I want us to stop moulding only housings for other people and sell something of our own: a compact robot vacuum cleaner for small flats with hard floors. The buyer is someone who'd never pay for an app or a map. They press a button, leave it, and it finds its own way off walls and chair legs. It has to pick up hair, lint, crumbs, sugar and sand, and wipe off the fine dust that's left. I'm planning on 100,000 a year.

It must get under low furniture, so no more than 70 mm high and 260 mm across the body, and it should sweep at least 15 mm past its own edge into corners. Keep it under 800 g so anyone can lift it one-handed. It should hold 50 g of dirt and be emptied without tools. I want 1.1 hours of cleaning on a charge at about 3.9 W, at least 6 metres a minute even when the battery is low, and a recharge within four hours from any 5 V USB-C charger. People's hair will jam it sooner or later, and then it has to stop by itself rather than cook a motor.

Parts plus assembly have to come in under 12 euros, or the shops won't list it. We're injection moulders, so plastic is cheap for us, but our toolroom won't build a mould with more than two slides. Assembly is people at benches with screwdrivers and hand presses, and we have no welding. Motors, battery and circuit boards we buy in or have made. Tell me honestly where it falls short.

---

**What the floor and the price ask for**

The robot must move, gather, lift, filter and wipe on 3.9 W. At 3.7 V that is about 1.06 A: 0.3 A for the drive, 0.6 A for the fan and 0.08 A for each of two side brushes. A 1,200 mAh 18650 cell then lasts 1.2 / 1.06 = 1.13 h.

Sand and sugar grains of half a millimetre fall at up to about 4 m/s, so the air in the inlet must rise faster. The hardest drive case is a robot pressed against a wall, which has to turn away without being told.

**Turning away without sensors**

The usual answer is two driven wheels, each with its own motor and gears, plus bump switches and a controller that reverses them. At 12 euros the second drive and the sensing are hard to afford. I use one motor and one driven turntable at the front, with two free wheels behind.

An upright spindle runs down through the turntable's neck and turns the axle by a face gear. The spindle's torque T therefore does two things. It drives the tyres with 2T / 12 mm, and it tries to swing the turntable. The two tyres sit on one rigid axle, 30 mm apart, so the harder-worked tyre must hold T/12 + T/30.

If about 3 N rests on the tyres and they grip at 0.7, each holds about 1 N, and the heading holds up to T = 8.6 mN m. Rolling against perhaps 0.7 N of drag needs only 4 mN m. When the body is blocked, T climbs past 8.6, a tyre slips, and the turntable walks round until it finds a free direction.

**Drive: 60 to 1 through three stages**

A 130-size motor turns 10,000 rpm free and draws 1.3 A stalled. Pinions of 12 teeth drive 60, 72 and 24 teeth. At 0.3 A the motor runs at about 7,700 rpm, so the 24 mm wheels give 0.16 m/s. At 3.0 V it is about 5,800 rpm and 0.12 m/s.

The controller limits the motor to 0.75 A, about 2.6 mN m. Times 30 to the spindle, with half counted as lost, that leaves about 40 mN m against the 8.6 needed.

Two newtons of thrust at the floor load the neck's bearings with 2 × 33.5 / 7 = 9.6 N and 2 × 26.5 / 7 = 7.6 N. In a plain 6 mm neck that is roughly 10 mN m of friction, and the neck would cock in its play. Two 686 ball bearings are worth their price here. The motor lies fixed in the case above, so no wire has to twist.

The gears are acetal and the pressed-on pinions PA6, greased, with module 0.5. The cases are PA6.

**Brushes that feed a narrow inlet**

A nozzle across the whole body, say 200 by 5 mm, would slow 2 l/s of air to 2 m/s and leave the sand behind. I make the throat 72 by 5 mm, which gives 5.6 m/s, and let two brushes sweep the dirt in. Together with the inlet between them they cover 214 mm.

Each brush has five tufts reaching 43 mm from its axis. A flat 300-size motor drives it through three stages of 12 to 36, or 27 to 1. The hub and its gearbox collar overlap, to keep hair off the shaft.

**Fitting bin and fan under 70 mm**

The bin is 34 mm deep in front. At that depth over the fan as well, the robot would be about 80 mm high. With the whole bin in front of the fan and the filter behind the inlet, the body would grow by about 40 mm, to 270 mm. So the bin is stepped: deep in front, and a 15 mm shelf over a flat fan. The overall height is 61.5 mm.

Air rises through a film flap, passes round the ends of a baffle where dirt drops, and goes through a 75 cm² pleated ring into a 56 mm impeller. It leaves by slots in the rear wall. Foam gaskets seal inlet and outlet. The room for dirt is about 200 ml.

**Wiping, and giving way**

A felt pad hangs on a floating plate. Two coil springs press with 0.36 N each, so most of the weight stays on the wheels.

The front half of the wall slides back 3 mm against two stamped stainless leaves. It softens the knock and works no switch, because the turntable needs none.

**What our moulds ask of the shapes**

At 100,000 a year nearly everything is moulded. The outer shells, bumper, chassis and bin are ABS, with 2 mm outer walls, 1.5 mm inner walls and 0.7° of draft. A third millimetre on floor, outer wall and top, about 1,040 cm² together, would add some 110 g and use up all that is in hand under 800 g.

Edges where the mould's halves shut on each other lean 3°. The upper shell needs two slides, one for exhaust slots and finger hole, one for the charging port. The turntable also needs two and the bumper one; no tool needs more.

The spindle is cut from steel wire and the axle, which has a collar, is turned; both need knurls for their pressed gears, but are still drawn smooth. Gaskets, flap, cell pad and felt are die-cut.

**Power and leads**

A linear charger gives 0.5 A behind a 14 by 8.4 mm opening, which clears a USB-C plug's grip. The main board switches drive, fan and brushes with one MOSFET each and reads the current of each. It stops everything after two seconds with the drive or the fan at its limit, or with the brushes over 0.28 A; one jammed brush pulls them to 0.39 A even from a flat cell.

Fourteen wires in six leads end in plugs. The brush leads and the main-board end of the charge lead use a smaller series, so they don't fit the sockets of cell, drive or fan. No lead crosses a moving joint or goes to the upper shell.

**Putting it together and looking after it**

The chassis takes everything from above or below: rear wheels, inlet lip and cell, then the finished drive unit, brush gearboxes, fan, wiping plate and boards. The upper shell arrives with bumper, button and front panel fitted, and six screws from below close the body. Bin, lid, brushes and felt come last.

The user pushes the lid up through a hole in the rear wall and lifts out the bin. The felt peels off, and one screw frees each brush.

**Check against the brief**

- Height: met, 61.5 mm. Width: met, 231 mm over the bumper's ribs.
- Mass: met on an estimate of about 690 g; to be weighed.
- Corner reach: met, 17 mm on the diagonal. Alongside a straight wall the bristles stop 8 mm short of it.
- Running time and power: to be tested. The motors alone draw 3.9 W and give 1.13 h with a new cell; controller, lamps and ageing eat into that thin margin. A cell that has lost 3% of its capacity misses the 1.1 h, so one of the same size with about 1,500 mAh must go in; much more would take over four hours to charge at 0.5 A.
- Speed: 7 m a minute by calculation, with 3.0 V at the motor; to be tested.
- Recharge: 1.2 / 0.5 = 2.4 h plus the slow end of the charge, about 3 h; to be tested. Many USB-C chargers give no 5 V unless each CC pin has 5.1 kΩ to minus; the charge board must get these resistors.
- Pick-up and wiping: to be tested. The airflow is an estimate, and a grain of rice is at its limit.
- 50 g of dirt: met for sand, 33 ml at 1.5 g/ml. At 0.25 g/ml it takes all 200 ml and leaves the air no way through, so for such dirt the bin must grow; 8.5 mm of height are in hand. Pure lint is looser and fills the bin sooner; to be tested.
- Emptying without tools: met.
- Getting free of obstacles, and stopping when jammed: to be tested, and missed so far with hair round the axle. With an axle locked by hair the tyres scrub round at 2 × 1 N × 15 mm = 30 mN m, below the 40 at the drive's limit, so the stop at that limit lets the motor run on. It draws 0.75 × 30 / 40 = 0.56 A, so the controller must be given a drive stop at 0.45 A. Turning away at a wall adds 0.75 × (8.6 - 4) / 40 = 0.09 A to the 0.3 A of running, and 0.39 A stays below such a stop. Both margins are thin: on a floor with less than 0.45 / 0.56 = 80% of the grip assumed, a locked axle scrubs on without a stop, and if the gears run stiffer than assumed, the robot gives up at walls. Currents measured on real floors must settle the level.
- Two slides and no welding: met.
- 12 euros: not costed; that takes quotes and a timed assembly before release. One drive motor, no obstacle sensors and moulded gears serve it. The 52 screws work against it.

Known weak spots: safety at stairs is missed. Nothing senses them, so they must be blocked off. A fall could hurt someone below, so before release it needs floor sensors all round that cut the drive at an edge, whichever way the turntable heads; they weigh on the 12 euros. Their number, how far outside the wheels they must look for the robot to stop in time, and their leads to the main board have to be worked out. The model doesn't have these sensors. Coverage is by chance. The axle has no seals against hair. The bumper's springs absorb about half of a knock at 0.16 m/s with a full bin (4.5 of 9.5 mJ, estimated) before it reaches its stops, and less when a fresh charge makes the robot faster.

design.py (build123d, millimetres) builds the pieces and their assembly, and ends with product, the parts list, where each made piece names the folder of its shop programs. Its other words: bodies: what moves as one, the first standing still; joins: how the copies of a body hold; joints: a tree, each at 0 in the pose drawn; holds_by: the pair that keeps a setting, or hand, or load; lifted: off the floor for this move; stops: copies that meet at the end of a range; couples: gears, screws, belts and cables; followers: pushed along until they touch; rolls: how it runs on the floor; springs: their two ends; cables: drawn only; order: each copy with the way it comes from, and how far; show: about six seconds of the product at work; along: threaded on before the wire is fixed; pushed: stays until it is moved on; limbs: a latch, tab or flap that bends as part of its piece; yearly: how many are made in a year; spec: the ratings, loads, sizes and flows of such a product; turn: leaves its place by turning; drives: what moves each axis; tools: tool points with their payload. Part 1 of 3:

FILE: design.py
"""Compact robot vacuum cleaner: a bump-and-go disc with two side brushes, a fan and a top-loading bin. Its front is toward -y."""

import math

from build123d import *


# Moulding
DRAFT, PIN_DRAFT = 0.7, 0.55  # degrees, on walls and in screw holes
SHUT_OFF = 3  # degrees, on edges along which the mould's halves shut on each other
WALL = 2  # outer shells
THIN = 1.5  # inner cases and ribs
WALL_FILLET, THIN_FILLET, RIM_FILLET = WALL / 2, THIN / 2, WALL / 4  # in the corners between walls; less behind the rim, which would sink
PLAY = 0.2  # of a moulded running fit, on the diameter
WIDE_PLAY = 0.5  # of large spigots and of seats that lie far apart
LEAD_IN = 0.3
SNAP_ROOM = 0.2  # past a square barb, so that it drops in
KNURL_H, KNURL_L, KNURL_RIDGES = 0.03, 4, 12  # on the motors' shafts; the ridges are twice as high and cut their own grooves
BOSS_D, PILOT_D, CLEAR_D, HEAD_ROOM_D = 5.5, 2.2, 2.8, 5.6  # for 2.6 mm thread-forming screws
SCREW_D, SCREW_L, SHORT_SCREW_L, SCREW_HEAD = 2.6, 8, 6, (4.9, 2.15)
WASHER = (3.2, 7, 0.5)  # ISO 7089
M2_D, M2_L, M2_HEAD, M2_CLEAR_D = 2, 3, (4, 1.6), 2.2  # ISO 7045
SHAFT_D = 2  # all shafts and pins but the axle
KNURL_FIT = 0.03  # a bore is so much under its knurled shaft
PRESS_D, PIN_SEAT_D, PIN_GUIDE_D, RUN_D = SHAFT_D - KNURL_FIT, SHAFT_D - 0.02, SHAFT_D + 0.05, SHAFT_D + PLAY

# Outside
BODY_R = 115
SKIRT_Z, RIM_Z, TOP_Z = 11, 57, 58  # lower edge of the white wall, top of its rim, top of the panels
RIM_R, RIM_EDGE, RIM_INNER_EDGE = 107.5, 1.5, 0.8
GROOVE_Z = 52.5
PANEL_R, PANEL_EDGE = 102, 1.2
SEAM_Y, SEAM_GAP = -32, 0.6
BUMPER_GAP = 3.6
BAND_H, BAND_STEP, BAND_ARC = 6, 0.3, 86  # the step along the foot of the bumper
PATCH, PATCH_AZIMUTH, PATCH_CELLS, PATCH_GROOVE = (32, 12), 53, (16, 5), (0.6, 0.25)  # a chequered insert over each brush
PATCH_SUNK, PATCH_T = 1, 1.3
FLANK_Y, FLANK_Z, FLANK_CORNER = -52, 42, 6  # a raised field at each end of the bumper
RIB_AZIMUTH, RIB_PITCH, RIBS, RIB_W, RIB_H, RIB_Z = 66, 1.5, 14, 1.4, 0.25, 37  # its ribs run out at the lower edge
WINDOW, WINDOW_Z, WINDOW_CORNER = (46, 11.5), 26, 2.2
WINDOW_T, WINDOW_SUNK = 1.1, 1
WINDOW_PEG, WINDOW_PEG_HOLE = (1.4, 2.4), 2.6  # the window is gated on a peg at its back, which ends free inside the bumper
BEZEL_R, BEZEL_Z, BEZEL_EDGE, BEZEL_GAP = 22.7, 61.5, 2.6, 0.5
DISC_D, DISC_T = 38, 0.4
BUTTON, BUTTON_D, BUTTON_PROUD, BUTTON_GAP = (-34, -44), 14.6, 0.7, 0.3
SYMBOL_R, SYMBOL_W, SYMBOL_DEPTH, SYMBOL_OPEN = 4, 1.1, 0.4, 80

# Upper shell
DECK_UNDER, FRONT_DECK_UNDER, FRONT_DECK_Z, FRONT_DECK_R = 50.5, 48.8, 50.6, 109
STUB_Y = -20  # a short inner wall stands behind each bumper gap
POCKET_X, POCKET_Y, POCKET, POCKET_R, POCKET_Z = 88, 25.5, (19, 35), 101.3, 38.5  # finger pockets beside the bin, which the lid covers
VENT_X, VENT_PITCH, VENTS, VENT, VENT_Z = 13.5, 4, 12, (2.2, 13), 24
PORT_Y, PORT = 15, (14, 8.4)  # clears the grip of a USB Type-C plug
PANEL_SCREWS = [(s * x, y) for x, y in ((40, -86.5), (86, -41.5)) for s in (1, -1)]
PANEL_BOSS_Z = 50
COLLAR_R, COLLAR_Z, BEZEL_SEAT_Z = 14, 52.4, 57.4  # the bezel's hooks catch under this collar
HOOK_W, HOOK_T, HOOK_BARB, HOOKS = 4, 1, 0.6, 3
TONGUE_X, TONGUE, TONGUE_OUT = 56, (14, 9), 3.5
CATCH_X, CATCH_Y, CATCH_W, CATCH_T, CATCH_BARB, CATCH_Z = 19, 96, 7, 1.2, 1, 44
CATCH_FUNNEL, CATCH_TIP_Z = 2.2, 39.5  # a funnel leads each pointed catch to its keeper
LIFTER_Y, LIFTER_Z, LIFTER_W, LIFTER_T = (94.6, 99.3), (43, 46), 11, 1.3  # a finger pushes the lid up by this lug
FINGER_HOLE, FINGER_Z, FINGER_CORNER = (24, 16), 42, 4  # in the rear wall, behind the lug
LID_PEG_D, LID_PEG_H, LID_PEG_ANGLE, LID_LEAD_IN = 4, 3.2, 20, 0.8  # two pegs inside the lid's skirt keep the catches under their keepers
LID_RIB_X, LID_RIB_Y, LID_RIB = 18, 42, (1.4, 92)
NOTCH_W = 50  # gap in the lid's skirt behind the catches
STEM, BUTTON_FLANGE_D, BUTTON_FLANGE_T = (4, 2), 17.6, 1.2
BUTTON_FREE, BUTTON_TRAVEL, BUTTON_STOP = 0.5, 0.3, 0.5  # it rests on the switch: its play upward, the switch's stroke, the stop that spares the switch
LAMP_Y, LAMP_HOLE = -5.2, (6, 2.6)  # two lamps under the button

# Bumper
BUMPER_TRAVEL, LEDGE_R, LEDGE_Z = 3, 89.5, 52.2
LEAF_T, LEAF_W, LEAF_BEND_R = 0.3, 5, 1.5
LEAF_FOOT, LEAF_ARM, LEAF_TIP = (4, 4), 27, 2.5  # foot behind and before its screw; straight lengths
LEAF_SLOPE, LEAF_TIP_BEND, LEAF_PRELOAD = 58, 60, 5  # degrees
LEAF_AZIMUTH, LEAF_Z = 38, 44.3
LEAF_NOTCH, LEAF_NOTCH_Z = (6, 9), 13  # the leaf's tip swings through the chassis' rim here

# Chassis
FLOOR_Z, FLOOR_TOP, CHASSIS_RIM_Z = 8, 10, 16
CHASSIS_FRONT_R, CHASSIS_REAR_R, CHASSIS_EDGE = 109.5, 112.5, 2
PILOT_FLOOR = 9.5
PILLARS = [(s * x, y) for x, y in ((29, -96), (100, -10), (55, 85)) for s in (1, -1)]
PILLAR_Z, PILLAR_BORE, PILLAR_SOCKET = 41, 6.8, 1
REAR_X, REAR_Y, REAR_WHEEL_D, REAR_WHEEL_W, REAR_HUB, REAR_PIN_L = 72, 54, 30, 14, (5.4, 15.6), 28
REAR_DOME_R, REAR_DOME_EDGE, REAR_POCKET_W = 16.5, 3, 16.4
PIN_SLOT_W, PIN_THROAT, PIN_THROAT_Z, PIN_FINGER, PIN_FINGER_X = 2.7, 1.4, 14.2, (2.1, 1), 12.15  # two fingers snap under each end of a wheel's pin
INLET, INLET_CORNER, INLET_Y, INLET_WALL, INLET_Z, NOZZLE_Z = (72, 5), 1.5, 8.7, 1.9, 15.4, 4  # 2 l/s rise through it at 6 m/s
LIP_W, LIP_Y, LIP_T, LIP_EDGE, LIP_Z, LIP_FLANGE = 76, 13.4, 1.5, 0.8, 0.4, 10
STRIP_Y, STRIP_PITCH, STRIP_Z, STRIP_POST_D, STRIP_BOSS_Z = 19, 30, 11.3, 4.6, 4.5
MOP, MOP_CORNER, MOP_Y, MOP_T, TAPE, TAPE_PITCH = (100, 37), 3, 42, 2, (90, 12, 2), 20
MOP_PLATE_Z = MOP_T + TAPE[2]
MOP_PLATE_TOP = MOP_PLATE_Z + THIN
MOP_DROP, MOP_RISE = 1.5, FLOOR_Z - MOP_PLATE_TOP  # the plate floats so far below and above its place
MOP_POST_X, MOP_POST_D, MOP_POST_BORE, MOP_POST_Z, MOP_TOWER_Z = 43.5, 8, 5, 19.5, 22.5
MOP_HANGER_Y, MOP_HANGER_D, MOP_HANGER_Z = 11, 5.2, FLOOR_TOP + MOP_DROP  # the plate hangs by a screw and washer on each of two bosses
MOP_SPRING = dict(wire=0.3, outer=4.6, active_coils=16, free_length=23.5)  # each presses with 0.36 N
CLIP_SPOTS, CLIP_GAP, CLIP_Z = [(-54, 8), (-54, 42)], 2.8, 14  # for the fan's lead

# Gears
MODULE, PRESSURE_ANGLE, SHIFT, BACKLASH = 0.5, 20, 0.25, 0.1  # pinions are shifted out, wheels in
PINION_TEETH, PINION_L, PINION_TIP_R, GEAR_W = 12, 5, 3.55, 2.5
CROWN_TIP, CROWN_ROOT, CROWN_T = 2.7, 3.7, 1.4  # a crown's tips and roots from its pinion's axis; its disc

# Drive: 12 to 60, 12 to 72, 12 to 24
DRIVE = (0, -76)
CROWN_TEETH, CROWN_FACE, SPINDLE_TEETH, AXLE_TEETH, AXLE_FACE = 60, (14.6, 16.4), 72, 24, (5.7, 6.85)
CROWN_Y = MODULE * (PINION_TEETH + SPINDLE_TEETH) / 2
WHEEL_D, WHEEL_W, TRACK, WHEEL_RIM_R, WHEEL_RIDGE, WHEEL_HUB = 24, 6, 30, 10, (0.6, 1.4), (6.2, 7)
TYRE_STRETCH = 0.25  # on the radius
AXLE_D, AXLE_SEAT, AXLE_COLLAR, WHEEL_FLOOR = 3, (3.4, 5), (4.6, 1), 1  # the crown stops on the collar, each wheel on the floor of its bore
AXLE_Z, AXLE_L = WHEEL_D / 2, TRACK + WHEEL_HUB[1] - 2 * WHEEL_FLOOR
AXLE_BEARING_X, AXLE_BEARING, AXLE_CROWN_HUB = 10.1, (2.2, 14), 3.75
TABLE_R, TABLE_Z, CAP_Z, CAP_FLAT_R, CAP_SCREW_Y, CAP_SEAT_Z = 25, 26.3, 3, 17, 14, 6.5
BEARING, BEARING_LANDS, BEARING_Z, BEARING_SEAT_D = (6, 13, 5), (8.2, 11.4), (24, 31), 12.96  # two ball bearings 686 carry the turntable
NECK_D, NECK_BORE, NECK_Z, THRUST_D, TABLE_HUB_Z, TABLE_DISH_R = 6.02, 2.8, 39.5, 7.8, 22, 8.5
CLIP_GROOVE_D, CLIP_GROOVE_W, CLIP_GROOVE_Z, CLIP_D, CLIP_T = 5, 0.8, 36, 11, 0.7  # DIN 6799
WELL_R, WELL_Z = 26.2, 28
CASE_R, CASE_CROWN_R, CASE_SPLIT_Z, CASE_TOP_Z = 21, 18.7, 37.5, 48.5
DRIVE_MOTOR_X, MOTOR_PINION_X = 21.5, 18
CASE_SCREWS, CASE_TIE_W = [(17, -17), (-17, -17), (-18.5, 32), (40, 6)], 4.6
DRIVE_EARS = [(32.5, 0), (-32.5, 0), (40, 36.5)]
SPINDLE_Z, SPINDLE_L, SPINDLE_BEARING_Z = 16.8, 31.5, 46.3
CROWN_HUB_D, CROWN_HUB_Z, CROWN_TOP, CROWN_PIN_Z, CROWN_PIN_L = 5.2, 34, 46.8, 30.4, 18
SPINDLE_GEAR_Z, SPINDLE_HUB = 43.4, (6, 39.7, 45.9)

# Side brushes: three stages of 12 to 36
BRUSH_X, BRUSH_Y, TUFTS, BRUSH_R = 64, -62, 5, 43
BRUSH_ANGLE = {1: -70, -1: 182}  # of the right and the left one
TUFT_TIP_W, TUFT_TIP_Z, WISP_D = 10, 1.65, (0.55, 1.35)
TUFT_D, TUFT_ROOT_R, TUFT_ROOT_Z, TUFT_ROOT_L, TUFT_SLOPE, TUFT_ROWS = 3, 7, 7.6, 8, 13, (4, 5, 4)
HUB_R, HUB_Z, HUB_TOP, HUB_BOSS_D, HUB_ARM, HUB_SEAT_Z, HEX_Z, HEX_AF = 13, 4, 11.5, 8.4, (4.4, 9.8), 6.5, 8, 5
RECESS_R, RECESS_Z = (15.5, 14.2), 12.5
STEP_TEETH, STEP_RISE, STEP_Z, STEP_PIN_L, STEP_POST_D = 36, 3.2, 19.2, 14, 4.4
STEP_PITCH = MODULE * (PINION_TEETH + STEP_TEETH) / 2
BOX_ANGLE, BOX_R, BOX_Z, BOX_TOP = 60, 12.5, 15.5, 32
BOX_EARS, BOX_EAR_T = [(12, 16), (12, -16), (52, 0)], 1.2
OUTPUT_D, OUTPUT_STUB_D, GUARD_D, GUARD_Z = 6, 3, 11.4, 10.3

# Fan
FAN = (0, 63)
IMPELLER_R, IMPELLER_Z, IMPELLER_T, IMPELLER_BELL_R, IMPELLER_BELL_Z, IMPELLER_HUB = 28, 21, 1.3, 15.3, 30.2, (6, 28.6, 35.5)
BLADES, BLADE_R, BLADE_T, BLADE_SWEEP, BLADE_Z = 14, 19, 1.1, 30, 31
SCROLL_R, SCROLL_GROWTH, SCROLL_WALL, SCROLL_Z, TONGUE_ANGLE = 32, 3, 1.8, 32, 60
OUTLET_END_Y, OUTLET_WALL_X, OUTLET_WALL_Y, WIRE_SLIT = 103.5, -12, (92.5, 111), 3.2
FAN_SCREWS = [(-29, 38), (33.5, 38), (-22.5, 90), (43, 84)]
FAN_MOTOR_Z, MOUNT_Z, MOUNT_SCREW_R, MOUNT_BOSS_Z = 26.3, 16, 18.5, (12.5, 19.5)
EYE_R, EYE_SEAT_Z, GRILLE_Z, GRILLE_RINGS, GRILLE_SPOKES = 20, 33.8, 36.2, (6, 13), 8
GASKET_T, GASKET_W, FAN_GASKET_BORE, INLET_GASKET = 4, 4, 45, 3  # soft polyurethane foam, which 5 N squeeze by a third

# Bin
BIN_X, BIN_FRONT_Y, BIN_R, BIN_CORNER, BIN_STEP_Y, BIN_PLAY = 80, -7, 91.3, 6, 23.8, 0.6
BIN_Z, BIN_SHELF_Z, BIN_TOP, BIN_PLUG, BIN_PLUG_GAP, BIN_WELL_Z = 17.5, 36.5, 51.5, 3, 0.15, 19
SHELF_TOP = BIN_SHELF_Z + THIN
GRIP_Y, GRIP = 31, (2.5, 14)  # a ledge at each end, in line with the bin's centre of mass
BAFFLE_Y, BAFFLE_W = 27, 76
BIN_FEET = [(s * 62, 9) for s in (1, -1)]
FLAP, FLAP_CORNER, FLAP_T, FLAP_STRAP, FLAP_TAIL = (75, 8), 1, 0.05, (3, 5), (40, 5)  # it hangs on two straps from a tail that is glued down
FLAP_OPEN, FLAP_RANGE = 55, 70  # the air lifts it so far
FILTER_R, FILTER_T, FILTER_H, PLEATS = (14.5, 24), 0.3, 9.6, 40  # an upright ring of 75 cm2 of fleece
OUTLET_R, FRAME_T, FRAME_POSTS, FRAME_POST_W, FILTER_CAP_R = 23.2, 1.2, 4, 3, 24.7
FILTER_Z = SHELF_TOP + FRAME_T
FILTER_TOP = FILTER_Z + FILTER_H
FILTER_HOOK_W, FILTER_HOOK_BARB, FILTER_HOOK_Z = 6, 0.6, FILTER_TOP + FRAME_T + SNAP_ROOM  # two hooks on the bin's shelf hold the filter by its cap
CLASP_X, CLASP_Y, CLASP_Z, CLASP_W, CLASP_T, CLASP_BARB = 81.5, 16, 42, 8, THIN, 0.6  # the cover's clasps catch under a rib at each end of the bin

# Electrics
CELL_D, CELL_L, CELL_Y, CELL_Z, SADDLE_X = 18.4, 68, -27.5, 20.2, 22  # 18650 with its protection circuit
STRAP_W, STRAP_SCREW_Y, COMB_Z = 14, 13.6, 37
CELL_PAD, CELL_PAD_T = (30, 8), 1.5  # presses the cell up against its strap
BOARD, BOARD_AT, BOARD_Z, BOARD_T, BOARD_CORNER = (30, 60), (-38, -42), 34, 1.6, 2
BOARD_HOLES = [(-1, 23), (-4, -24)]
CHARGE_BOARD, CHARGE_AT, CHARGE_Z, CHARGE_HOLES = (25, 22), (-97, PORT_Y), 16.5, [(-2, 7.5), (-2, -7.5)]
USB, USB_X, USB_SLOT, USB_LEGS = (6.8, 8.94, 3.16), -10.2, (1.2, 0.6), [(x, s * 4.32) for x in (-0.8, 3) for s in (1, -1)]  # USB Type-C receptacle
PH = dict(pitch=2, end=1.95, depth=4.5, off=0.55, h=6, floor=1.2, wall=0.55, mated=8, hole=0.75)  # JST PH
ZH = dict(pitch=1.5, end=1.5, depth=3.5, off=0.45, h=4.5, floor=1, wall=0.5, mated=5.6, hole=0.73)  # JST ZH: these leads don't fit the fused sockets of cell, drive and fan
SOCKETS = {"charge": (-10.5, 25, 3, ZH), "fan": (-10.5, 17, 2, PH), "cell": (-10.5, 9, 3, PH),  # x, y, ways, series
           "left": (-10.5, 1, 2, ZH), "right": (11.5, 18, 2, ZH), "drive": (11.5, 10.5, 2, PH)}
CHARGE_SOCKET = (8.5, 5.5, 3, PH)
SWITCH_W, SWITCH_BODY_H, SWITCH_H, SWITCH_PLUNGER_D, SWITCH_LEGS = 6, 3.5, 9.5, 3.5, (9, 4.5)
CAN_130 = dict(d=20.1, flats=15.1, body=25, cap=5, tabs=3, boss=6.1, boss_h=1.6, shaft=9)
CAN_300 = dict(d=24.4, flats=24.4, body=12.3, cap=2.5, tabs=2.5, boss=6, boss_h=1.2, shaft=8)
CAN_SCREW_X, TAB_SHARE = 8.5, 0.33
WIRE_D, THIN_WIRE_D, WIRE_BEND, WIRE_TOP = 1.2, 1, 3.8, 47.6  # 26 AWG, thinly insulated for the ZH contacts

FAR = 300  # beyond the whole body
UP = (Align.CENTER, Align.CENTER, Align.MIN)
DOWN = (Align.CENTER, Align.CENTER, Align.MAX)
ADD, CUT, KEEP = Mode.ADD, Mode.SUBTRACT, Mode.INTERSECT


def lean(height, draft=DRAFT):
    """How far a drafted face leans over that height."""
    return abs(height) * math.tan(math.radians(draft))


def polar(r, angle, about=(0, 0)):
    return about[0] + r * math.cos(math.radians(angle)), about[1] + r * math.sin(math.radians(angle))


def placed(spots, at, angle=0):
    """The spots of a unit that stands at `at`, turned by `angle`."""
    return [polar(math.hypot(x, y), angle + math.degrees(math.atan2(y, x)), at) for x, y in spots]


def wall_r(z):
    return BODY_R - lean(z - SKIRT_Z)


def box_place(side):
    """Place and angle of a brush gearbox; side is 1 on the right."""
    return (side * BRUSH_X, BRUSH_Y), 90 - side * (90 - BOX_ANGLE)


def profile_face(profile, plane):
    """A polygon; a third number rounds that corner."""
    with BuildSketch(plane) as section:
        Polygon(*[p[:2] for p in profile], align=None)
        for u, v, radius in [p for p in profile if len(p) == 3]:
            fillet(section.vertices().sort_by_distance((u, v, 0))[0], radius)
    return section.sketch


def spin(profile, at=(0, 0), mode=ADD):
    """Revolves (r, z) corners about the upright through `at`."""
    return revolve(Pos(*at) * profile_face(profile, Plane.XZ), Axis((*at, 0), (0, 0, 1)), mode=mode)


def prism(outline, z0, z1, mode=ADD, draft=DRAFT):
    """Extrudes an outline from z0 with draft: it narrows toward z1."""
    return extrude(Pos(0, 0, z0) * outline, z1 - z0, dir=(0, 0, 1), taper=draft, mode=mode)


def block(spots, size, z0, z1, mode=ADD, angle=0, corner=0, draft=DRAFT):
    """Drafted ribs or pockets that have their size at z0."""
    with BuildSketch() as outline:
        with Locations(*spots):
            RectangleRounded(*size, corner, rotation=angle) if corner else Rectangle(*size, rotation=angle)
    return prism(outline.sketch, z0, z1, mode, draft)


def post(spots, d, z0, z1, mode=ADD, draft=DRAFT):
    """Drafted round posts or bores that are d across at z0."""
    with Locations(*[Location((x, y, z0), (0 if z1 > z0 else 180, 0, 0)) for x, y in spots]):
        return Cone(d / 2, d / 2 - lean(z1 - z0, draft), abs(z1 - z0), align=UP, mode=mode)


def rod(spots, d, z0, z1, mode=ADD):
    """Short round faces and pin holes, which need no draft."""
    with Locations(*[(x, y, min(z0, z1)) for x, y in spots]):
        return Cylinder(d / 2, abs(z1 - z0), align=UP, mode=mode)


def bore(spots, d, mouth, end, draft=0):
    """Pin holes with a lead-in at the mouth."""
    way, narrower = math.copysign(LEAD_IN, end - mouth), abs(end - mouth) * math.tan(math.radians(draft))
    pin = spin([(0, mouth), (d / 2 + LEAD_IN, mouth), (d / 2, mouth + way), (d / 2 - narrower, end), (0, end)], mode=Mode.PRIVATE)
    with Locations(*spots):
        add(pin, mode=CUT)


def pilots(spots, mouth, end):
    """Holes for thread-forming screws."""
    bore(spots, PILOT_D, mouth, end, PIN_DRAFT)


def bosses(spots, root, tip, floor):
    """Screw bosses from root to tip, cored down to floor."""
    post(spots, BOSS_D + 2 * lean(tip - root), root, tip)
    pilots(spots, tip, floor)


def along_x(y, z, d, x0, x1, mode=CUT):
    with Locations(Location((x0, y, z), (0, 90, 0))):
        return Cylinder(d / 2, x1 - x0, align=UP, mode=mode)


def sector(profile, y, side, z0, z1):
    """The part of a turned body behind (side 1) or before (side -1) the line y; the end face has draft from z0 to z1."""
    with BuildPart() as part:
        spin(profile)
        block([(0, y + side * FAR / 2)], (FAR, FAR), z0, z1, KEEP)
    return part.part


def hook(profile, width, z0, z1, draft=DRAFT):
    """A snap arm from its (x, z) profile, narrowing from its root at z0."""
    with BuildPart() as part:
        extrude(profile_face(profile, Plane.XZ), width, both=True)
        block([(0, 0)], (FAR, width), z0, z1, KEEP, draft=draft)
    return part.part


def level(edges, z):
    """The edges that lie at the height z."""
    return edges.filter_by(lambda edge: all(abs((edge @ t).Z - z) < 0.01 for t in (0, 0.5, 1)))


def edges_near(edges, *points):
    """The edge that passes nearest to each point."""
    return [edges.sort_by_distance(point)[0] for point in points]


def rooted(body, z, radius):
    """A body that stands on a floor or hangs from a deck at z, with a fillet round its root."""
    align = DOWN if body.center().Z > z else UP
    with BuildPart() as part:
        with Locations((0, 0, z)):
            plate = Box(FAR, FAR, FAR, align=align)
        add(body)
        fillet(level(part.edges(), z).filter_by(lambda edge: edge.length < FAR), radius)
        add(plate, mode=CUT)
    return part.part


# ---------------------------------------------------------------- outer shells

def bin_outline(grow):
    with BuildSketch() as outline:
        Circle(BIN_R + grow)
        with Locations((0, BIN_FRONT_Y - grow)):
            Rectangle(2 * (BIN_X + grow), FAR, align=(Align.CENTER, Align.MIN), mode=KEEP)
        fillet([v for v in outline.vertices() if abs(abs(v.X) - BIN_X - grow) < 0.01], BIN_CORNER + grow)
    return outline.sketch


def well_body(grow):
    """The well that takes the bin; its walls end in a step over the fan."""
    with BuildPart() as body:
        prism(bin_outline(BIN_PLAY + grow + lean(GROOVE_Z - BIN_TOP)), GROOVE_Z, BIN_WELL_Z)
        block([(0, BIN_STEP_Y + FAR / 2)], (FAR, FAR), BIN_WELL_Z, BIN_SHELF_Z, CUT, draft=SHUT_OFF)
    return body.part


def vent_prisms():
    with BuildPart() as vents:
        with BuildSketch(Plane.XZ):
            with Locations((VENT_X, VENT_Z)):
                with GridLocations(VENT_PITCH, 0, VENTS, 1):
                    SlotOverall(VENT[1], VENT[0], rotation=90)
        extrude(amount=-FAR / 2)
        rod([(0, 0)], 2 * (wall_r(VENT_Z) - WALL - 0.5), 0, TOP_Z, CUT)
    return vents.part


def port_prism():
    with BuildPart() as port:
        with BuildSketch(Plane.YZ):
            with Locations((PORT_Y, CHARGE_Z + BOARD_T + USB[2] / 2)):
                RectangleRounded(*PORT, 3)
        extrude(amount=-FAR / 2)
        rod([(0, 0)], 2 * (wall_r(CHARGE_Z) - WALL - 0.5), 0, TOP_Z, CUT)
    return port.part


def finger_prism():
    with BuildPart() as hole:
        with BuildSketch(Plane.XZ):
            with Locations((0, FINGER_Z)):
                RectangleRounded(*FINGER_HOLE, FINGER_CORNER)
        extrude(amount=-FAR / 2)
        rod([(0, 0)], 2 * (wall_r(FINGER_Z) - WALL - 0.5), 0, TOP_Z, CUT)
    return hole.part


def pocket_outline(grow):
    with BuildSketch() as outline:
        with Locations(*[(s * POCKET_X, POCKET_Y) for s in (1, -1)]):
            Rectangle(*[s + 2 * grow for s in POCKET])
        Circle(POCKET_R + grow, mode=KEEP)
        fillet(outline.vertices(), 3 + grow)
    return outline.sketch


CATCHES = [Location((s * CATCH_X, 0, 0), (0, 0, 90)) for s in (1, -1)]


def catch_funnel():
    face = CATCH_Y + PLAY
    return hook([(face - 3, GROOVE_Z), (face - THIN, CATCH_Z), (face, CATCH_Z), (face + 0.02, CATCH_Z + 0.6), (face + CATCH_FUNNEL, GROOVE_Z)], CATCH_W + 3, GROOVE_Z, CATCH_Z, SHUT_OFF)


def leaf_contact():
    """How far before and below its screw a leaf touches the bumper."""
    slope, mid = math.radians(LEAF_SLOPE), LEAF_BEND_R + LEAF_T / 2
    out = LEAF_FOOT[1] + LEAF_ARM * math.cos(slope) + mid + LEAF_T / 2
    return out, LEAF_T / 2 + LEAF_ARM * math.sin(slope) + mid


def leaf_place(side):
    out, drop = leaf_contact()
    angle = side * LEAF_AZIMUTH - 90
    return polar(wall_r(LEAF_Z - drop) - WALL - out - 0.02, angle), angle


STUB_R, STUB_Z = FRONT_DECK_R + lean(FRONT_DECK_Z - CHASSIS_RIM_Z), CHASSIS_RIM_Z + PLAY


def rear_hollow():
    """The room inside the rear wall, up into its rim."""
    under = RIM_Z - WALL
    with BuildPart() as hollow:
        add(sector([(0, 0), (BODY_R - WALL + lean(SKIRT_Z), 0), (wall_r(under) - WALL, under, RIM_FILLET), (RIM_R + WALL, under, RIM_FILLET), (RIM_R + WALL - 0.1, DECK_UNDER), (0, DECK_UNDER)],
                   WALL, 1, SKIRT_Z - 1, TOP_Z))
        fillet(hollow.faces().sort_by(Axis.Y)[0].edges().sort_by(Axis.Z)[1:], RIM_FILLET - 0.05)
    return hollow.part


def pocket_body(grow):
    with BuildPart() as body:
        prism(pocket_outline(grow), GROOVE_Z, POCKET_Z - grow)
        fillet(level(body.edges(), POCKET_Z - grow), THIN_FILLET + grow)
    return body.part


def front_opening(mode):
    """Under the bumper the shell has no wall, and its stubs end over the chassis' rim."""
    block([(0, STUB_Y / 2)], (2 * (STUB_R + WALL_FILLET + WIDE_PLAY), 4 * WALL - STUB_Y), SKIRT_Z, STUB_Z, mode, draft=SHUT_OFF)
    block([(0, STUB_Y - FAR / 2)], (FAR, FAR), SKIRT_Z, FRONT_DECK_UNDER, mode, draft=SHUT_OFF)


def make_shell():
    with BuildPart() as shell:
        # rear wall with its rim, and the lower deck under the bumper
        add(sector([(0, SKIRT_Z), (BODY_R, SKIRT_Z), (wall_r(RIM_Z), RIM_Z, RIM_EDGE), (RIM_R + 0.1, RIM_Z, RIM_INNER_EDGE), (RIM_R, GROOVE_Z, 0.5), (0, GROOVE_Z)], 0, 1, SKIRT_Z, TOP_Z))
        post([(0, 0)], 2 * STUB_R, STUB_Z, FRONT_DECK_Z)
        fillet(edges_near(shell.edges(), *[(s * STUB_R, 0, RIM_Z / 2) for s in (1, -1)]), WALL_FILLET)
        add(rear_hollow(), mode=CUT)
        spin([(0, STUB_Z), (STUB_R - WALL, STUB_Z), (FRONT_DECK_R - WALL, FRONT_DECK_UNDER, WALL_FILLET), (0, FRONT_DECK_UNDER)], mode=CUT)
        front_opening(CUT)
        # bin well with two finger pockets
        add(well_body(THIN))
        add(pocket_body(THIN))
        for z in (FRONT_DECK_UNDER, FRONT_DECK_Z):
            fillet(edges_near(level(shell.edges(), z), (0, BIN_FRONT_Y, z)), WALL_FILLET)
        fillet(edges_near(level(shell.edges(), DECK_UNDER), (0, BIN_R, DECK_UNDER), *[(s * (POCKET_X + POCKET[0] / 2), POCKET_Y, DECK_UNDER) for s in (1, -1)]), WALL_FILLET)
        prism(bin_outline(BIN_PLAY), GROOVE_Z, BIN_WELL_Z, CUT)
        add(pocket_body(0), mode=CUT)
        # two cheeks close the finger hole off from the inside
        block([(s * (FINGER_HOLE[0] + THIN) / 2, (BIN_R + RIM_R + 1.4) / 2) for s in (1, -1)], (THIN, RIM_R - BIN_R + 0.6), DECK_UNDER, FINGER_Z - FINGER_HOLE[1] / 2)
        # keepers of the lid's catches, the way for its lug, and its pointed pegs
        face, peg_r, peg_top = CATCH_Y + PLAY, LID_PEG_D / 2, GROOVE_Z + LID_PEG_H
        with Locations(*CATCHES):
            add(hook([(face - 0.1, DECK_UNDER), (face, CATCH_Z), (face + THIN, CATCH_Z), (face + THIN + CATCH_FUNNEL - 0.5, DECK_UNDER)], CATCH_W + 5.2, DECK_UNDER, CATCH_Z))
            add(catch_funnel(), mode=CUT)
        block([(0, sum(LIFTER_Y) / 2 + 0.3)], (LIFTER_W + 3, LIFTER_Y[1] - LIFTER_Y[0] + 2.2), GROOVE_Z, DECK_UNDER - WALL_FILLET, CUT, corner=1)
        for s in (1, -1):
            spin([(0, GROOVE_Z), (peg_r, GROOVE_Z), (peg_r - 0.03, peg_top - 2 * LID_LEAD_IN), (peg_r - LID_LEAD_IN, peg_top), (0, peg_top)], polar(PANEL_R - THIN - PLAY / 2 - peg_r, 90 + s * LID_PEG_ANGLE))
        # bosses for the chassis, seats for the front panel, a ring under the bezel
        bosses([p for p in PILLARS if p[1] < 0], FRONT_DECK_UNDER, PILLAR_Z, FRONT_DECK_UNDER + 0.4)
        bosses([p for p in PILLARS if p[1] > 0], DECK_UNDER, PILLAR_Z, DECK_UNDER + 0.4)
        rod(PANEL_SCREWS, BOSS_D + 2 * THIN, FRONT_DECK_UNDER, PANEL_BOSS_Z - WALL)
        rod(PANEL_SCREWS, BOSS_D + WIDE_PLAY, PANEL_BOSS_Z, FRONT_DECK_Z, CUT)
        rod(PANEL_SCREWS, CLEAR_D, PANEL_BOSS_Z - WALL, PANEL_BOSS_Z, CUT)
        r, top = COLLAR_R + THIN + PLAY, TOP_Z - WALL
        slant = lean(top - FRONT_DECK_Z)
        ring = spin([(r - slant, FRONT_DECK_Z), (r + THIN, FRONT_DECK_Z), (r + THIN - slant, top), (r, top)], (0, SEAM_Y), Mode.PRIVATE)
        add(rooted(ring, FRONT_DECK_Z, THIN_FILLET))
        # guide and stop of the button, opening for the lamps
        guide_z = TOP_Z + BUTTON_PROUD - THIN - BUTTON_STOP
        block([BUTTON], [s + 2 * THIN for s in STEM], FRONT_DECK_Z, guide_z)
        block([BUTTON], [s + 1.5 * PLAY for s in STEM], guide_z, FRONT_DECK_UNDER, CUT)
        block([(BUTTON[0], BUTTON[1] + LAMP_Y)], LAMP_HOLE, FRONT_DECK_Z, FRONT_DECK_UNDER, CUT, corner=1)
        # a seat with two cheeks for each leaf
        for at, angle in map(leaf_place, (1, -1)):
            block([at], (7, LEAF_W + 2.8), FRONT_DECK_UNDER, LEAF_Z - 1, angle=angle)
            block([at], (8, LEAF_W + 0.3), LEAF_Z - 1, LEAF_Z, CUT, angle=angle)
            pilots([at], LEAF_Z, FRONT_DECK_Z)
        add(vent_prisms(), mode=CUT)
        add(finger_prism(), mode=CUT)
        add(port_prism(), mode=CUT)
    return shell.part


def window_prism(grow):
    with BuildPart() as part:
        with BuildSketch(Plane.XZ):
            with Locations((0, WINDOW_Z)):
                RectangleRounded(*[s + 2 * grow for s in WINDOW], WINDOW_CORNER + grow)
        extrude(amount=FAR / 2)
        post([(0, 0)], 2 * (BODY_R - WINDOW_SUNK), SKIRT_Z, RIM_Z, CUT)
    return part.part


def window_peg_hole():
    with BuildPart() as hole:
        with Locations(WINDOW_BACK):
            Cylinder(WINDOW_PEG_HOLE / 2, 1.5 * WALL)
    return hole.part


def patch_prism(grow):
    """It faces -y, and is open at the bumper's lower edge."""
    half, top = PATCH[0] / 2 + grow, SKIRT_Z + PATCH[1] + grow
    slant = lean(PATCH[1] / 2, SHUT_OFF)
    side = [(half + slant, SKIRT_Z), (half - slant, top, WINDOW_CORNER + grow)]
    with BuildPart() as part:
        extrude(profile_face(side + [(-p[0], *p[1:]) for p in side[::-1]], Plane.XZ), BODY_R + 8, dir=(0, -1, 0))
        post([(0, 0)], 2 * (BODY_R - PATCH_SUNK + lean(RIM_Z - SKIRT_Z)), RIM_Z, SKIRT_Z, CUT)
    return part.part


PATCHES = [Rot(0, 0, s * PATCH_AZIMUTH) for s in (1, -1)]
WINDOW_BACK = Location((0, WINDOW_SUNK - wall_r(WINDOW_Z), WINDOW_Z), (-90, 0, 0))  # its z points into the body


def flank_fields():
    with BuildPart() as fields:
        extrude(profile_face([(FLANK_Y - lean(FLANK_Z - SKIRT_Z), SKIRT_Z), (0, SKIRT_Z), (0, FLANK_Z), (FLANK_Y, FLANK_Z, FLANK_CORNER)], Plane.YZ), FAR / 2, both=True)
        spin([(BODY_R - 1, SKIRT_Z), (BODY_R + BAND_STEP, SKIRT_Z), (wall_r(RIM_Z) + BAND_STEP, RIM_Z), (wall_r(RIM_Z) - 1, RIM_Z)], mode=KEEP)
        for angle in [s * (RIB_AZIMUTH + k * RIB_PITCH) - 90 for s in (1, -1) for k in range(RIBS)]:
            block([polar(BODY_R + BAND_STEP + RIB_H - WALL / 2, angle)], (WALL, RIB_W), SKIRT_Z, RIB_Z, angle=angle)
    return fields.part


def make_bumper():
    under = RIM_Z - WALL
    band_z = SKIRT_Z + BAND_H
    with BuildPart() as bumper:
        spin([(BODY_R - WALL, SKIRT_Z), (BODY_R, SKIRT_Z), (wall_r(RIM_Z), RIM_Z, RIM_EDGE), (RIM_R + 0.1, RIM_Z, RIM_INNER_EDGE), (RIM_R, LEDGE_Z, 0.5), (LEDGE_R, LEDGE_Z), (LEDGE_R, FRONT_DECK_Z),
              (RIM_R + WALL - 0.1, FRONT_DECK_Z, 0.5), (RIM_R + WALL, under, 0.5), (wall_r(under) - WALL, under, 0.5)])
        add(flank_fields())
        block([(0, FAR / 2 - BUMPER_GAP)], (FAR, FAR), SKIRT_Z, TOP_Z, CUT)
        band = profile_face([(BODY_R - 1, SKIRT_Z), (BODY_R + BAND_STEP, SKIRT_Z), (wall_r(band_z) + BAND_STEP, band_z - BAND_STEP), (BODY_R - 1, band_z + 1)], Plane.XZ)
        revolve(Rot(0, 0, -90 - BAND_ARC / 2) * band, Axis.Z, BAND_ARC)
        add(window_prism(PLAY), mode=CUT)
        add(window_peg_hole(), mode=CUT)
        with Locations(*PATCHES):
            add(patch_prism(PLAY), mode=CUT)
        # slots for the front panel's bosses: the front pair guides, the wider pair at the sides only stops
        with BuildSketch(Plane.XY.offset(FRONT_DECK_Z)):
            for pair, play in ((PANEL_SCREWS[:2], WIDE_PLAY), (PANEL_SCREWS[2:], 2.5 * WIDE_PLAY)):
                with Locations(*[(x, y - BUMPER_TRAVEL / 2) for x, y in pair]):
                    SlotOverall(BOSS_D + BUMPER_TRAVEL + 0.1, BOSS_D + play, rotation=90)
        extrude(amount=LEDGE_Z - FRONT_DECK_Z, mode=CUT)
    return bumper.part


def make_window():
    with BuildPart() as window:
        add(window_prism(0))
        post([(0, 0)], 2 * (BODY_R - WINDOW_SUNK + WINDOW_T), SKIRT_Z, RIM_Z, KEEP)
        d, length = WINDOW_PEG
        with Locations(WINDOW_BACK * Pos(0, 0, length)):
            Cone(d / 2 + lean(length), d / 2, length + WINDOW_T / 2, align=DOWN)
    return window.part


def make_patch():
    r, (width, depth), (columns, rows) = BODY_R - PATCH_SUNK + PATCH_T, PATCH_GROOVE, PATCH_CELLS
    with BuildPart() as grooves:
        with BuildSketch(Plane.XZ):
            with Locations((0, SKIRT_Z + PATCH[1] / 2)):
                with GridLocations(PATCH[0] / columns, 0, columns - 1, 1):
                    Rectangle(width, PATCH[1] + 2)
                with GridLocations(0, PATCH[1] / rows, 1, rows - 1):
                    Rectangle(PATCH[0] + 2, width)
        extrude(amount=FAR / 2)
        rod([(0, 0)], 2 * (r - depth), 0, RIM_Z, CUT)
    with BuildPart() as patch:
        add(patch_prism(0))
        rod([(0, 0)], 2 * r, 0, RIM_Z, KEEP)
        add(grooves.part, mode=CUT)
    return patch.part


def make_leaf():
    """Its foot lies under z = 0, with the screw at the origin."""
    mid = LEAF_BEND_R + LEAF_T / 2
    with BuildPart() as leaf:
        with BuildSketch(Plane.XZ):
            with BuildLine():
                foot = Line((-LEAF_FOOT[0], -LEAF_T / 2), (LEAF_FOOT[1], -LEAF_T / 2))
                knee = JernArc(foot @ 1, foot % 1, mid, -LEAF_SLOPE)
                arm = PolarLine(knee @ 1, LEAF_ARM, -LEAF_SLOPE)
                heel = JernArc(arm @ 1, arm % 1, mid, -LEAF_TIP_BEND)
                PolarLine(heel @ 1, LEAF_TIP, -LEAF_SLOPE - LEAF_TIP_BEND)
            trace(line_width=LEAF_T)
        extrude(amount=LEAF_W / 2, both=True)
        rod([(0, 0)], CLEAR_D, 0, -LEAF_T, CUT)
    return leaf.part


def panel_profile(lead_in=0):
    inner = PANEL_R - THIN
    foot = [(inner + lead_in, GROOVE_Z), (inner, GROOVE_Z + 1.5 * lead_in)] if lead_in else [(inner, GROOVE_Z)]
    return [(0, TOP_Z), (PANEL_R - 0.1, TOP_Z, PANEL_EDGE), (PANEL_R, GROOVE_Z), *foot, (inner - 0.1, TOP_Z - WALL, 0.4), (0, TOP_Z - WALL)]


def skirt_end(side, top, mode):
    """The room beyond the leaning ends of a panel's skirt; side is 1 for the lid."""
    foot = SEAM_GAP / 2 + lean(TOP_Z - WALL - GROOVE_Z, SHUT_OFF)
    block([(0, SEAM_Y + side * (foot - FAR / 2))], (FAR, FAR), GROOVE_Z, top, mode, draft=SHUT_OFF)


def make_front_panel():
    centre, under = [(0, SEAM_Y)], TOP_Z - WALL
    with BuildPart() as panel:
        add(sector(panel_profile(), SEAM_Y - SEAM_GAP / 2 + 0.1, -1, GROOVE_Z, TOP_Z))
        skirt_end(-1, under, CUT)
        # the bezel's seat reaches into the lid's notch
        rod(centre, 2 * BEZEL_R, under, BEZEL_SEAT_Z)
        rod(centre, 2 * (BEZEL_R + BEZEL_GAP), BEZEL_SEAT_Z, TOP_Z, CUT)
        post(centre, 2 * (COLLAR_R + THIN), under, COLLAR_Z)
        spin([(0, COLLAR_Z), (COLLAR_R, COLLAR_Z), (COLLAR_R + 0.05, BEZEL_SEAT_Z - 0.6), (COLLAR_R + 0.65, BEZEL_SEAT_Z), (0, BEZEL_SEAT_Z)], centre[0], CUT)
        rod([BUTTON], BUTTON_D + 2 * BUTTON_GAP, under, TOP_Z, CUT)
        bosses(PANEL_SCREWS, under, PANEL_BOSS_Z, under + 0.6)
    return panel.part


def lid_catch():
    under, back, crest = TOP_Z - WALL, CATCH_Y - CATCH_T, CATCH_Z + PLAY - CATCH_BARB
    arm = [(back - 0.2, under), (back, CATCH_TIP_Z), (back + 0.5, CATCH_TIP_Z), (CATCH_Y + CATCH_BARB, crest - 0.4), (CATCH_Y + CATCH_BARB, crest), (CATCH_Y, CATCH_Z + PLAY), (CATCH_Y, under)]
    return hook(arm, CATCH_W, under, CATCH_TIP_Z)


def lid_lifter():
    """A web with three fins, whose sloping foot a fingertip gets under."""
    under, (front, rear), (low, high) = TOP_Z - WALL, LIFTER_Y, LIFTER_Z
    with BuildPart() as lifter:
        block([(0, front + LIFTER_T / 2)], (LIFTER_W, LIFTER_T), under, low)
        block([(k * (LIFTER_W - LIFTER_T) / 2, (front + rear) / 2) for k in (-1, 0, 1)], (LIFTER_T, rear - front), under, low)
        extrude(profile_face([(front + LIFTER_T, low), (rear, low), (rear, high)], Plane.YZ), LIFTER_W, both=True, mode=CUT)
    return lifter.part


def lid_skirt_gaps(mode):
    """Where the lid has no skirt: before the seam, and behind the catches."""
    skirt_end(1, TOP_Z - WALL, mode)
    block([(0, PANEL_R)], (NOTCH_W, 12), GROOVE_Z, TOP_Z - WALL, mode, draft=SHUT_OFF)


def make_lid():
    under = TOP_Z - WALL
    with BuildPart() as lid:
        add(sector(panel_profile(lead_in=0.5), SEAM_Y + SEAM_GAP / 2 - 0.1, 1, GROOVE_Z, TOP_Z))
        rod([(0, SEAM_Y)], 2 * (BEZEL_R + BEZEL_GAP), under, TOP_Z, CUT)
        lid_skirt_gaps(CUT)
        with Locations(*CATCHES):
            add(lid_catch())
        add(lid_lifter())
        # two tongues go under the front panel
        tongues = [(s * TONGUE_X, SEAM_Y - TONGUE_OUT + TONGUE[1] / 2) for s in (1, -1)]
        block(tongues, TONGUE, under, under - THIN, corner=1)
        # two ribs hold the bin down on its gaskets
        block([(s * LID_RIB_X, LID_RIB_Y) for s in (1, -1)], LID_RIB, under, BIN_TOP + THIN)
    return lid.part


BEZEL_UNDER = BEZEL_Z - DISC_T - THIN
HOOK_ROOT_R = COLLAR_R - PLAY - lean(BEZEL_UNDER - COLLAR_Z, SHUT_OFF)


def bezel_hook():
    face, tip = COLLAR_R - PLAY, COLLAR_Z - 1.5
    arm = [(HOOK_ROOT_R - HOOK_T - 0.05, BEZEL_UNDER), (face - HOOK_T, tip), (face - 0.1, tip), (COLLAR_R + HOOK_BARB, COLLAR_Z - 0.45), (COLLAR_R + HOOK_BARB, COLLAR_Z - 0.15), (face, COLLAR_Z + 0.05), (HOOK_ROOT_R, BEZEL_UNDER)]
    return hook(arm, HOOK_W, BEZEL_UNDER, tip)


def bezel_windows():
    with BuildSketch() as windows:
        with PolarLocations(HOOK_ROOT_R, HOOKS):
            Rectangle(2.5, HOOK_W + 1, align=(Align.MIN, Align.CENTER))
    return windows.sketch


def make_bezel():
    seat, disc_r = BEZEL_Z - DISC_T, DISC_D / 2 + 0.15
    with BuildPart() as bezel:
        spin([(0, seat), (disc_r, seat), (disc_r, BEZEL_Z), (BEZEL_R - 0.05, BEZEL_Z, BEZEL_EDGE), (BEZEL_R, BEZEL_SEAT_Z), (BEZEL_R - WALL, BEZEL_SEAT_Z), (BEZEL_R - WALL - 0.05, seat - THIN, 1), (0, seat - THIN)])
        # a window over each barb, which the disc hides
        extrude(Pos(0, 0, seat) * bezel_windows(), -THIN, mode=CUT)
        with PolarLocations(0, HOOKS):
            add(bezel_hook())
    return bezel.part


def make_disc():
    with BuildPart() as disc:
        Cylinder(DISC_D / 2, DISC_T, align=UP)
    return disc.part

def make_button():
    top, under, r = TOP_Z + BUTTON_PROUD, TOP_Z - WALL - BUTTON_FREE, BUTTON_D / 2
    with BuildPart() as button:
        spin([(0, top), (r - 0.05, top, 0.8), (r, under), (BUTTON_FLANGE_D / 2, under), (BUTTON_FLANGE_D / 2, under - BUTTON_FLANGE_T), (r - 1.3, under - BUTTON_FLANGE_T), (r - 1.35, top - THIN, 0.3), (0, top - THIN)])
        block([(0, 0)], STEM, top - THIN, BOARD_Z + BOARD_T + SWITCH_H)
        # sunk power symbol
        with BuildSketch(Plane.XY.offset(top)):
            SlotArc(CenterArc((0, 0), SYMBOL_R, SYMBOL_OPEN / 2 - 90, 360 - SYMBOL_OPEN, mode=Mode.PRIVATE), SYMBOL_W)
            with Locations((0, -SYMBOL_R / 2 - 0.3)):
                SlotCenterToCenter(SYMBOL_R, SYMBOL_W, rotation=90)
        extrude(amount=-SYMBOL_DEPTH, mode=CUT)
    return button.part


# ---------------------------------------------------------------- chassis

def scroll_arcs(grow):
    """Centre, radius and angles of the scroll's three arcs, about the fan's axis."""
    e = SCROLL_GROWTH / 2
    return [(c, SCROLL_R + k * SCROLL_GROWTH + grow, a, b) for k, (c, a, b) in enumerate([((-e, -e), TONGUE_ANGLE, 180), ((e, -e), 180, 270), ((e, e), 270, 360)])]


def scroll_band(inner, outer, end_y, first=0):
    """A strip along the scroll and on toward the outlet, between two offsets from the scroll's inner face."""
    with BuildSketch() as band:
        with BuildLine():
            ends = []
            for grow in (outer, inner):
                arcs = [CenterArc((FAN[0] + c[0], FAN[1] + c[1]), r, a, b - a) for c, r, a, b in scroll_arcs(grow)[first:]]
                run = Line(arcs[-1] @ 1, ((arcs[-1] @ 1).X, end_y))
                ends.append((arcs[0] @ 0, run @ 1))
            for a, b in zip(*ends):
                Line(a, b)
        make_face()
    return band.sketch


def wire_slit_at():
    return FAN[0] - SCROLL_GROWTH / 2 - SCROLL_R - SCROLL_WALL / 2, FAN[1] + 1


def dish(inset):
    """The chassis' outer shape, less `inset` all round; it is narrower under the bumper."""
    def profile(r):
        r, z, edge = r - inset, FLOOR_Z + inset, CHASSIS_EDGE - 0.6 * inset
        return [(0, z), (r - edge - 0.1, z), (r - 0.1, z + edge), (r, CHASSIS_RIM_Z), (0, CHASSIS_RIM_Z)]
    with BuildPart() as part:
        spin(profile(CHASSIS_FRONT_R))
        add(sector(profile(CHASSIS_REAR_R), WALL + 0.4 + inset, 1, CHASSIS_RIM_Z, FLOOR_Z))
    return part.part


def wheel_dome(grow):
    r, z = REAR_DOME_R + grow, REAR_WHEEL_D / 2
    with BuildPart() as dome:
        with BuildSketch(Plane.YZ):
            with BuildLine():
                arch = CenterArc((0, z), r, DRAFT, 180 - 2 * DRAFT)
                foot = r + lean(z - FLOOR_Z)
                Polyline(arch @ 1, (-foot, FLOOR_Z), (foot, FLOOR_Z), arch @ 0)
            make_face()
        extrude(amount=REAR_POCKET_W, both=True)
        block([(0, 0)], (REAR_POCKET_W + 2 * grow, 3 * r), FLOOR_Z, z + r + 1, KEEP)
        fillet([e for e in dome.edges() if abs(e.center().X) > 1 and e.center().Z > FLOOR_Z + 1], REAR_DOME_EDGE + grow)
    return dome.part


def pin_slot():
    """The open seat of a rear wheel's pin in the walls of its dome, and its way in through the floor and up between the fingers."""
    z, r, reach = REAR_WHEEL_D / 2, SHAFT_D / 2 + 0.03, REAR_POCKET_W / 2 + SCROLL_WALL + WIDE_PLAY
    length, below = REAR_PIN_L + 2 * (LEAD_IN + WIDE_PLAY), lean(FLOOR_TOP - FLOOR_Z, SHUT_OFF)
    with BuildPart() as slot:
        with BuildSketch(Plane.YZ):
            Polygon((-r, z), (-PIN_SLOT_W / 2 + PLAY, FLOOR_TOP), (PIN_SLOT_W / 2 - PLAY, FLOOR_TOP), (r, z), align=None)
            with Locations((0, z)):
                Circle(r)
        extrude(amount=reach, both=True)
        block([(0, 0)], (2 * reach, FAR), FLOOR_TOP, z + 2 * r, KEEP, draft=SHUT_OFF)
        block([(0, 0)], (length + 2 * below, PIN_SLOT_W + 2 * below), FLOOR_Z, PIN_THROAT_Z, draft=SHUT_OFF)
    return slot.part


def pin_finger():
    """It stands free on the floor, with nothing over or under its barb."""
    root, throat, (width, thick), tip, neck = PIN_SLOT_W / 2, PIN_THROAT / 2, PIN_FINGER, REAR_WHEEL_D / 2 - 0.1, PIN_THROAT_Z - 1.5
    face = SHAFT_D / 2 + 0.15
    return hook([(root, FLOOR_TOP), (root + thick + 0.1, FLOOR_TOP), (face + thick, tip), (face, tip), (throat, PIN_THROAT_Z), (throat, PIN_THROAT_Z - 0.3), (root - lean(neck - FLOOR_TOP, SHUT_OFF), neck)], width, FLOOR_TOP, tip)


def leaf_notches(mode):
    for _, angle in map(leaf_place, (1, -1)):
        block([polar(CHASSIS_FRONT_R - WALL / 2, angle)], LEAF_NOTCH, CHASSIS_RIM_Z, LEAF_NOTCH_Z, mode, angle, draft=SHUT_OFF)


def tower(spots, d, top):
    """Drafted round walls that are d across over the fillet at their foot."""
    r = d / 2
    wall = spin([(0, FLOOR_TOP - PLAY), (r + 1.2 * WALL_FILLET, FLOOR_TOP - PLAY), (r + 1.2 * WALL_FILLET, FLOOR_TOP), (r, FLOOR_TOP, WALL_FILLET), (r - lean(top - FLOOR_TOP), top), (0, top)], mode=Mode.PRIVATE)
    with Locations(*spots):
        add(wall)


def recess_profile(grow):
    return [(0, FLOOR_Z), (RECESS_R[0] + grow, FLOOR_Z), (RECESS_R[1] + 0.75 * grow, RECESS_Z + grow, THIN_FILLET + grow), (0, RECESS_Z + grow)]


REAR_WHEELS = [(s * REAR_X, REAR_Y) for s in (1, -1)]
BRUSHES = [(s * BRUSH_X, BRUSH_Y) for s in (1, -1)]
STRIP_SCREWS = [(k * STRIP_PITCH, STRIP_Y) for k in (-1, 0, 1)]
MOP_POSTS = [(s * MOP_POST_X, MOP_Y) for s in (1, -1)]
MOP_HANGERS = [(s * MOP_POST_X, MOP_Y - s * MOP_HANGER_Y) for s in (1, -1)]
STRAP_SCREWS = [(0, CELL_Y + s * STRAP_SCREW_Y) for s in (1, -1)]
MOUNT_SCREWS = [(0, s * MOUNT_SCREW_R) for s in (1, -1)]
CAN_SCREWS = [(s * CAN_SCREW_X, 0) for s in (1, -1)]
CAP_SCREWS = [(0, s * CAP_SCREW_Y) for s in (1, -1)]


def make_chassis():
    with BuildPart() as chassis:
        add(dish(0))
        add(dish(WALL), mode=CUT)
        leaf_notches(CUT)
        # well of the turntable
        tower([DRIVE], 2 * (WELL_R + SCROLL_WALL), WELL_Z)
        post([DRIVE], 2 * WELL_R, FLOOR_Z, WELL_Z, CUT)
        # recesses of the brush hubs
        for at in BRUSHES:
            add(rooted(spin(recess_profile(WALL), at, Mode.PRIVATE), FLOOR_TOP, WALL_FILLET))
            spin(recess_profile(0), at, CUT)
        rod(BRUSHES, GUARD_D + 2 * THIN, RECESS_Z + WALL, BOX_Z)
        bore(BRUSHES, GUARD_D + PLAY, BOX_Z, RECESS_Z)
        # domed pockets of the rear wheels, with fingers and end stops for their pins
        block([(x + s * (REAR_PIN_L / 2 + LEAD_IN + SCROLL_WALL / 2), y) for x, y in REAR_WHEELS for s in (1, -1)], (SCROLL_WALL, PIN_SLOT_W + 2), FLOOR_TOP, REAR_WHEEL_D / 2 + SHAFT_D / 2)
        dome = rooted(wheel_dome(SCROLL_WALL), FLOOR_TOP, THIN_FILLET)
        with Locations(*REAR_WHEELS):
            add(dome)
            add(wheel_dome(0), mode=CUT)
            add(pin_slot(), mode=CUT)
            with GridLocations(2 * PIN_FINGER_X, 0, 2, 1):
                with PolarLocations(0, 2, start_angle=90):
                    add(pin_finger())
        # two towers guide the mop's plate, each round its own spring; holes for its hangers
        tower(MOP_POSTS, MOP_POST_D + WIDE_PLAY + 2 * THIN, MOP_TOWER_Z + THIN)
        bore(MOP_POSTS, MOP_POST_D + WIDE_PLAY, FLOOR_Z, MOP_TOWER_Z, DRAFT)
        rod(MOP_HANGERS, MOP_HANGER_D + WIDE_PLAY + PLAY, FLOOR_Z, FLOOR_TOP, CUT)
        # nozzle, bevelled toward the lip; slit of the lip and seats of its strip
        for root, tip in ((FLOOR_TOP, INLET_Z), (FLOOR_Z, NOZZLE_Z)):
            add(rooted(block([(0, INLET_Y)], [s + 2 * INLET_WALL for s in INLET], root, tip, Mode.PRIVATE, corner=INLET_CORNER + INLET_WALL), root, THIN_FILLET))
        block([(0, INLET_Y)], INLET, NOZZLE_Z, INLET_Z, CUT, corner=INLET_CORNER)
        rear = INLET_Y + INLET[1] / 2
        extrude(profile_face([(rear - 0.5, NOZZLE_Z), (rear + 1, NOZZLE_Z), (rear - 0.5, FLOOR_Z)], Plane.YZ), INLET[0] / 2 - INLET_CORNER, both=True, mode=CUT)
        block([(0, LIP_Y + LIP_T / 2)], (LIP_W + 0.5, LIP_T + 0.3), FLOOR_Z - THIN_FILLET, FLOOR_TOP + THIN_FILLET, CUT)
        rod(STRIP_SCREWS, STRIP_POST_D, FLOOR_TOP, STRIP_Z)
        post(STRIP_SCREWS, BOSS_D, FLOOR_Z, STRIP_BOSS_Z)
        pilots(STRIP_SCREWS, STRIP_Z, STRIP_BOSS_Z)
        block(BIN_FEET, (THIN, 16), FLOOR_TOP, BIN_Z)
        # scroll and outlet, a slit and two clips for the fan's lead
        add(rooted(prism(scroll_band(0, SCROLL_WALL + 0.2, OUTLET_END_Y), FLOOR_TOP, SCROLL_Z, Mode.PRIVATE), FLOOR_TOP, THIN_FILLET))
        block([(OUTLET_WALL_X, sum(OUTLET_WALL_Y) / 2)], (SCROLL_WALL + 0.2, OUTLET_WALL_Y[1] - OUTLET_WALL_Y[0]), FLOOR_TOP, SCROLL_Z)
        block([wire_slit_at()], (6, WIRE_SLIT + 2 * lean(SCROLL_Z - FLOOR_TOP)), SCROLL_Z, FLOOR_TOP, CUT)
        block([(x + s * (CLIP_GAP + 1.2) / 2, y) for x, y in CLIP_SPOTS for s in (1, -1)], (1.2, 5), FLOOR_TOP, CLIP_Z)
        # cradle of the cell
        block([(s * SADDLE_X, CELL_Y) for s in (1, -1)], (THIN, CELL_D + 2), FLOOR_TOP, CELL_Z - 3)
        along_x(CELL_Y, CELL_Z, CELL_D + WIDE_PLAY, -CELL_L / 2, CELL_L / 2)
        block([(s * (CELL_L / 2 + WIDE_PLAY + THIN / 2), CELL_Y) for s in (1, -1)], (THIN, 8), FLOOR_TOP, CELL_Z - 3)
        # bosses of the units
        for spots, z in [(placed(DRIVE_EARS, DRIVE), WELL_Z), (placed(BOX_EARS, *box_place(1)) + placed(BOX_EARS, *box_place(-1)), BOX_Z), (FAN_SCREWS, SCROLL_Z),
                         (STRAP_SCREWS, CELL_Z), (placed(BOARD_HOLES, BOARD_AT), BOARD_Z), (placed(CHARGE_HOLES, CHARGE_AT), CHARGE_Z)]:
            bosses(spots, FLOOR_TOP, z, max(PILOT_FLOOR, z - 10 * PILOT_D))
        # a cross carries the main board under its switch
        for angle in (0, 90):
            block([BUTTON], (SWITCH_W + 1, SCROLL_WALL), FLOOR_TOP, BOARD_Z, angle=angle)
        # the fan is screwed into two sockets from below, with its impeller on
        seats, seat_z = placed(MOUNT_SCREWS, FAN), MOUNT_BOSS_Z[0]
        tower(seats, HEAD_ROOM_D + 2 * THIN + PLAY, seat_z + PILLAR_SOCKET)
        post(seats, HEAD_ROOM_D, FLOOR_Z, seat_z - WALL, CUT)
        rod(seats, CLEAR_D, seat_z - WALL, seat_z, CUT)
        bore(seats, BOSS_D + 1.5 * PLAY, seat_z + PILLAR_SOCKET, seat_z)
        # hollow pillars take the shell's bosses
        tower(PILLARS, PILLAR_BORE + 2 * THIN, PILLAR_Z + PILLAR_SOCKET)
        post(PILLARS, PILLAR_BORE, FLOOR_Z, PILLAR_Z - WALL, CUT)
        rod(PILLARS, CLEAR_D, PILLAR_Z - WALL, PILLAR_Z, CUT)
        bore(PILLARS, BOSS_D + 1.5 * PLAY, PILLAR_Z + PILLAR_SOCKET, PILLAR_Z)
    return chassis.part
